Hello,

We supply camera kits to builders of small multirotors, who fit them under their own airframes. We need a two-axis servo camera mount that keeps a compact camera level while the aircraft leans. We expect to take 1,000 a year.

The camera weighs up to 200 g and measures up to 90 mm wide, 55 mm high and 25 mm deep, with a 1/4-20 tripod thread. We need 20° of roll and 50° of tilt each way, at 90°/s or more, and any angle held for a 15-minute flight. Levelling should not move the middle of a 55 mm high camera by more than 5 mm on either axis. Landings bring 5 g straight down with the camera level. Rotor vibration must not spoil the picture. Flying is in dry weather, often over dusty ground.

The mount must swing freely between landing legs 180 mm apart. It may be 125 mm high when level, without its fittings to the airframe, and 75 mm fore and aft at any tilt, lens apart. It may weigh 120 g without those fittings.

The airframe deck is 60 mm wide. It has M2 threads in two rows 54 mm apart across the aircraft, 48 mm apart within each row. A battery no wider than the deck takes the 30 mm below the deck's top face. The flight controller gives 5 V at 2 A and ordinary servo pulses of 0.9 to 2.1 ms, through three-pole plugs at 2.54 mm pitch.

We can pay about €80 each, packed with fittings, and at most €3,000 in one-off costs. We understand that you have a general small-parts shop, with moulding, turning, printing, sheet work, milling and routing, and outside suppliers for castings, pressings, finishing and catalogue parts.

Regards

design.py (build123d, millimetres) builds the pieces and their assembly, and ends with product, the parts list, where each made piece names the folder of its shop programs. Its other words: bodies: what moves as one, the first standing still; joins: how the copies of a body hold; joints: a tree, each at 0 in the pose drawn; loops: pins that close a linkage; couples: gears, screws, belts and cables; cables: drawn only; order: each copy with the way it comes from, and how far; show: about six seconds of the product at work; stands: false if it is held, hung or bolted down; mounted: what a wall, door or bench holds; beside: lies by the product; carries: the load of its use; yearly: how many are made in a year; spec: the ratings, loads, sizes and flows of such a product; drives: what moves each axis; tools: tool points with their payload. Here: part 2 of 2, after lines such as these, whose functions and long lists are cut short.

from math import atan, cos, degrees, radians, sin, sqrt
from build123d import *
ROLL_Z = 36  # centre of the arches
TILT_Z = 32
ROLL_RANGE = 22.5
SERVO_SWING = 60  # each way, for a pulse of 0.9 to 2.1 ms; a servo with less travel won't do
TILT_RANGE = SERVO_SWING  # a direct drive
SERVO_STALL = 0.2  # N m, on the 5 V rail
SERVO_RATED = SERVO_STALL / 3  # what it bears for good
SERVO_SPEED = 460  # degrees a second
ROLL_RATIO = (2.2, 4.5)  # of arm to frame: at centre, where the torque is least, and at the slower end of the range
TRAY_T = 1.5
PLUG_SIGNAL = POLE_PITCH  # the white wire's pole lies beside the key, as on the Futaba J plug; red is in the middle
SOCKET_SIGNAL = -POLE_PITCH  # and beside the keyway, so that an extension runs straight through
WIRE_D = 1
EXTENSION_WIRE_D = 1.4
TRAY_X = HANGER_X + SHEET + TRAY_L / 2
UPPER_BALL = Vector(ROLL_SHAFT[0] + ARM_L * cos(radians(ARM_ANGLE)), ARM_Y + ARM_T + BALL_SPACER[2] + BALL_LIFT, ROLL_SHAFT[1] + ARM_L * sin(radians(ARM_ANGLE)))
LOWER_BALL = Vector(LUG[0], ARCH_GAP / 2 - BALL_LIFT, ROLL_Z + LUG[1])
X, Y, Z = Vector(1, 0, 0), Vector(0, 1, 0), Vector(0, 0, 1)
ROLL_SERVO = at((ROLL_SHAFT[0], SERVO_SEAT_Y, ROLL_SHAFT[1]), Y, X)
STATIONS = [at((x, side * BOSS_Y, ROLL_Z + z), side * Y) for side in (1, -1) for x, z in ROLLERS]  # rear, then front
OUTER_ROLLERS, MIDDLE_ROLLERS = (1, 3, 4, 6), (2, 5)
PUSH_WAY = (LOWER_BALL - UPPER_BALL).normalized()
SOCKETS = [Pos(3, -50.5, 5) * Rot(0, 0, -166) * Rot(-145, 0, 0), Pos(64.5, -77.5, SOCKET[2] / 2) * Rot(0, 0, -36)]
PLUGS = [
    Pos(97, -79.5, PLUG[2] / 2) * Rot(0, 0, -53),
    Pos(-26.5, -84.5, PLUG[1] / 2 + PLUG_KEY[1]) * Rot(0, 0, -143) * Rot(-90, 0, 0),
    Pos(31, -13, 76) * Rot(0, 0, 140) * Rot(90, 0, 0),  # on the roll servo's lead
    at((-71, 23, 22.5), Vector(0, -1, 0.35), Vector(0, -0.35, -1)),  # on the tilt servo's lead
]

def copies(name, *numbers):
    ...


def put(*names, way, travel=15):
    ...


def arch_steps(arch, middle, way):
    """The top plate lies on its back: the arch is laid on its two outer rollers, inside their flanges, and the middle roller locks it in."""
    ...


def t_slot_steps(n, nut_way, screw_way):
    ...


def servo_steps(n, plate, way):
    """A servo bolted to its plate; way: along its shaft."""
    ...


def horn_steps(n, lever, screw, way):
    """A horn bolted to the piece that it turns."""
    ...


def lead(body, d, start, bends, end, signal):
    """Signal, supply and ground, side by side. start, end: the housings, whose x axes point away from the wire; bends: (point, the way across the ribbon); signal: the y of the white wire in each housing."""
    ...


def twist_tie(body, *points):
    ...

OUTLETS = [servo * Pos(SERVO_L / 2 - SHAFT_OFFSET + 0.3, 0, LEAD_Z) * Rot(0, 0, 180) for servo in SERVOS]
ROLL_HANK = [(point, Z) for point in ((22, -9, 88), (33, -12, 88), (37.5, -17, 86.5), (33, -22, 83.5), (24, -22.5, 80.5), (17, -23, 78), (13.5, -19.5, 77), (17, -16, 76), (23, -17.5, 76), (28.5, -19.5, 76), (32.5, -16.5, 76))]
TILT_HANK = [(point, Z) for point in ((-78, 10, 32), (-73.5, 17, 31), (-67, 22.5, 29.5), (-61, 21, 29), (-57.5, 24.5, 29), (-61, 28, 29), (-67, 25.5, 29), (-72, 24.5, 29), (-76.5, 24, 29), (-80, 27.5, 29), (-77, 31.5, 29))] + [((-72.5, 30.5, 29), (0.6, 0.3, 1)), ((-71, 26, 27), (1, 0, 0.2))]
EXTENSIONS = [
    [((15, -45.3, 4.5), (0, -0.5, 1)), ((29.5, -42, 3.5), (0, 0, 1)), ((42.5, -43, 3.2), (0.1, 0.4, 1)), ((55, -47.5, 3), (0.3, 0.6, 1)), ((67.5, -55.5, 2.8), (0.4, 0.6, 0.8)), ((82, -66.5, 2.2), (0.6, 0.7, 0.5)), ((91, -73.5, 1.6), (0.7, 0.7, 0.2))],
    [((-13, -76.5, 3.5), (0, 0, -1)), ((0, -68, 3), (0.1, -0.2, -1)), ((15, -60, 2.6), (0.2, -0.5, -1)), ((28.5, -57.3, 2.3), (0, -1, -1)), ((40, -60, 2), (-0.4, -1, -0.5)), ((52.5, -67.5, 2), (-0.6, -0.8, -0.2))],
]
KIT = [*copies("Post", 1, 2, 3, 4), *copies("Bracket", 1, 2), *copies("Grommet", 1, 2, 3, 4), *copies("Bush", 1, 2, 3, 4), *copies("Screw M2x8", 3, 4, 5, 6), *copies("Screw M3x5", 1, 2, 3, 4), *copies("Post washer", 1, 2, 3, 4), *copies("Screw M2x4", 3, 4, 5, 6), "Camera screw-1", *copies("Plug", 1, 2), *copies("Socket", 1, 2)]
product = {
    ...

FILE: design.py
    "bodies": {
        "carriage": ["Top plate-1"],
        "frame": ["Front arch-1", "Rear arch-1", *copies("Cross rod half", 1, 2), "Stud-1", "Drive plate-1", "Idler plate-1", "Servo case-2", "Outer ring-7", "Link ball-2", "Screw M2x8-2", "Lug nut-1", "Plug-4",
                  *copies("Nut M2", 3, 4), *copies("Washer", 3, 4), *copies("Servo screw", 3, 4), *copies("Screw M3x6", 3, 4, 5, 6), *copies("Nut M3", 3, 4, 5, 6), *copies("Screw M2x6", 3, 4)],
        "cradle": ["Tray-1", "Drive hanger-1", "Idler hanger-1", "Servo output-2", "Horn-2", "Pivot spacer-1", "Inner ring-7", "Shim-7", "Pivot screw-1", "Pivot nut-1",
                   "Screw M2x4-2", *copies("Screw M2x5", 1, 2, 3, 4, 5, 6), *copies("Nut M2", 7, 8)],
        "arm": ["Roll arm-1", "Servo output-1", "Horn-1", "Link ball-1", "Ball spacer-1", "Screw M2x8-1", "Screw M2x4-1", *copies("Screw M2x6", 1, 2), *copies("Nut M2", 5, 6)],
        "push rod": ["Push rod-1", *copies("Link socket", 1, 2)],
        **{f"roller {n}": [f"Outer ring-{n}"] for n in range(1, 7)},
    },
    "joins": [["Outer ring-7", "Idler plate-1", "press"]],
    "joints": [
        {"name": "roll", "type": "hinge", "on": "carriage", "moves": "frame", "at": [0, 0, ROLL_Z], "axis": [0, 1, 0], "range": [-ROLL_RANGE, ROLL_RANGE]},  # no shaft: the arches run on the rollers about this axis
        {"name": "tilt", "type": "hinge", "on": "frame", "moves": "cradle", "at": [0, 0, TILT_Z], "axis": [1, 0, 0], "range": [-TILT_RANGE, TILT_RANGE]},
        {"name": "roll arm", "type": "hinge", "on": "carriage", "moves": "arm", "at": list(ROLL_SERVO.position), "axis": [0, 1, 0], "range": [-SERVO_SWING, SERVO_SWING]},
        {"name": "upper ball", "type": "ball", "on": "arm", "moves": "push rod", "at": list(UPPER_BALL), "axis": [0, 1, 0]},
        *[{"name": f"roller {n}", "type": "hinge", "on": "carriage", "moves": f"roller {n}", "at": list(place.position), "axis": [0, 1, 0]} for n, place in enumerate(STATIONS, 1)],
    ],
    "loops": [{"between": ["push rod", "frame"], "type": "ball", "at": list(LOWER_BALL), "axis": [0, 1, 0]}],
    # Each rail runs between its middle roller and its two outer ones, which turn opposite ways
    "couples": [{"follows": f"roller {n}", "drive": "roll", "between": [f"Outer ring-{n}", "Rear arch-1" if n < 4 else "Front arch-1"], "friction": True} for n in range(1, 7)],
    # Torque and speed are the least over the range
    "drives": [
        {"joint": joint, "by": [f"Servo case-{n}", f"Servo output-{n}"], "rated": round(SERVO_RATED * least, 3), "peak": round(SERVO_STALL * least, 2), "speed": round(SERVO_SPEED / most)}
        for n, joint, (least, most) in ((1, "roll", ROLL_RATIO), (2, "tilt", (1, 1)))
    ],
    "tools": [{"on": "Tray-1", "at": [TRAY_X, 0, TRAY_T], "payload_kg": 0.2}],  # a compact camera
    # One rail: 5 V (4.8 to 6), 2 A from the aircraft's regulator, on the red and black wires of both leads; each servo takes 0.8 A stalled.
    # Each servo holds its own H-bridge and potentiometer. The white wire brings its pulse from the flight controller:
    # roll through Plug-3, tilt through Plug-4, each by way of one extension. There is no brake, fan or stop button.
    # Both leads are folded into hanks for shipping. In use the roll lead runs up a post, clear of the camera; the tilt lead is tied to a hole of the drive plate, and its extension hangs in a loop for the roll travel.
    "cables": [
        *lead("carriage", WIRE_D, OUTLETS[0], ROLL_HANK, PLUGS[2], (WIRE_D, PLUG_SIGNAL)),
        *lead("frame", WIRE_D, OUTLETS[1], TILT_HANK, PLUGS[3], (-WIRE_D, PLUG_SIGNAL)),
        *lead("carriage", EXTENSION_WIRE_D, SOCKETS[0], EXTENSIONS[0], PLUGS[0], (SOCKET_SIGNAL, PLUG_SIGNAL)),
        *lead("carriage", EXTENSION_WIRE_D, PLUGS[1], EXTENSIONS[1], SOCKETS[1], (PLUG_SIGNAL, SOCKET_SIGNAL)),
        twist_tie("frame", (-74.5, 38, 28), (-69.5, 31, 30), (-67.5, 25, 32.3), (-67, 21, 29.5), (-66.5, 24, 26.3), (-66, 29, 28), (-58.5, 31, 28)),
        twist_tie("carriage", (43, -19, 76), (35, -19, 78), (30, -17, 78.5), (29, -19, 83.5), (30, -23.5, 85.3), (31, -25, 81), (35, -21.5, 78.5), (41, -21, 80)),
    ],
    "order": [
        {"put": ["Top plate-1"]},
        {"group": "roll drive", "steps": [
            *servo_steps(1, "Servo plate-1", Y),
            {"group": "roll arm", "steps": horn_steps(1, "Roll arm-1", "Screw M2x6", Y)},
            put("@roll arm", way=Y),
            put("Screw M2x4-1", way=Y),
            {"group": "push rod", "steps": [{"put": ["Push rod-1"]}, put("Link socket-1", "Link ball-1", way=-PUSH_WAY), put("Link socket-2", "Link ball-2", way=PUSH_WAY)]},
            put("Ball spacer-1", way=Y),
            put("@push rod", way=Y),
            put("Screw M2x8-1", way=Y),
        ]},
        put("@roll drive", way=-Z, travel=20),
        *t_slot_steps(1, -Y, Z),
        *t_slot_steps(2, -Y, Z),
        *arch_steps("Rear arch-1", MIDDLE_ROLLERS[0], Y),
        put("Screw M2x8-2", way=-Y),
        put("Lug nut-1", way=Y),
        *arch_steps("Front arch-1", MIDDLE_ROLLERS[1], -Y),
        {"group": "cross rod", "steps": [{"put": ["Cross rod half-1"]}, put("Stud-1", way=-Y), put("Cross rod half-2", way=-Y)]},
        put("@cross rod", way=Z),
        put("Screw M2x6-3", way=Y),
        put("Screw M2x6-4", way=-Y),
        {"group": "tilt drive", "steps": servo_steps(2, "Drive plate-1", X)},
        put("@tilt drive", way=-X),
        *t_slot_steps(3, Y, -X),
        *t_slot_steps(4, -Y, -X),
        {"group": "drive hanger", "steps": horn_steps(2, "Drive hanger-1", "Screw M2x5", X)},
        put("@drive hanger", way=X),
        put("Screw M2x4-2", way=X),
        put("Tray-1", way=X),
        put(*copies("Screw M2x5", 3, 4), way=-X),
        put("Idler hanger-1", way=X),
        put(*copies("Screw M2x5", 5, 6), way=X),
        {"group": "idler", "steps": [{"put": ["Idler plate-1"]}, put("Inner ring-7", "Outer ring-7", way=X), put("Shim-7", way=X), put("Pivot screw-1", way=X), put("Pivot spacer-1", way=-X)]},
        put("@idler", way=X, travel=20),
        *t_slot_steps(5, Y, X),
        *t_slot_steps(6, -Y, X),
        put("Pivot nut-1", way=-X),
        put(*copies("Plug", 3, 4), way=-Z, travel=5),  # they come in with their servos
        *[put(name, way=Z) for name in KIT],
    ],
    "show": [
        {"move": {"roll": ROLL_RANGE}, "seconds": 0.8},
        {"move": {"roll": -ROLL_RANGE}, "seconds": 1.3},
        {"move": {"roll": 0, "tilt": TILT_RANGE}, "seconds": 1},
        {"move": {"tilt": -TILT_RANGE}, "seconds": 1.4},
        {"move": {"roll": 12, "tilt": 25}, "seconds": 1},
        {"move": {"roll": 0, "tilt": 0}, "seconds": 0.7},
    ],
    "carries": [{"on": ["Tray-1"], "newtons": 2}],
    "stands": False,
    "mounted": ["Top plate-1"],  # it hangs from the aircraft by the posts, grommets and brackets that lie beside it
    "beside": KIT,
    "spec": {"grams": 109, "volts": 5},  # with the camera screw, without the fittings to the airframe
}
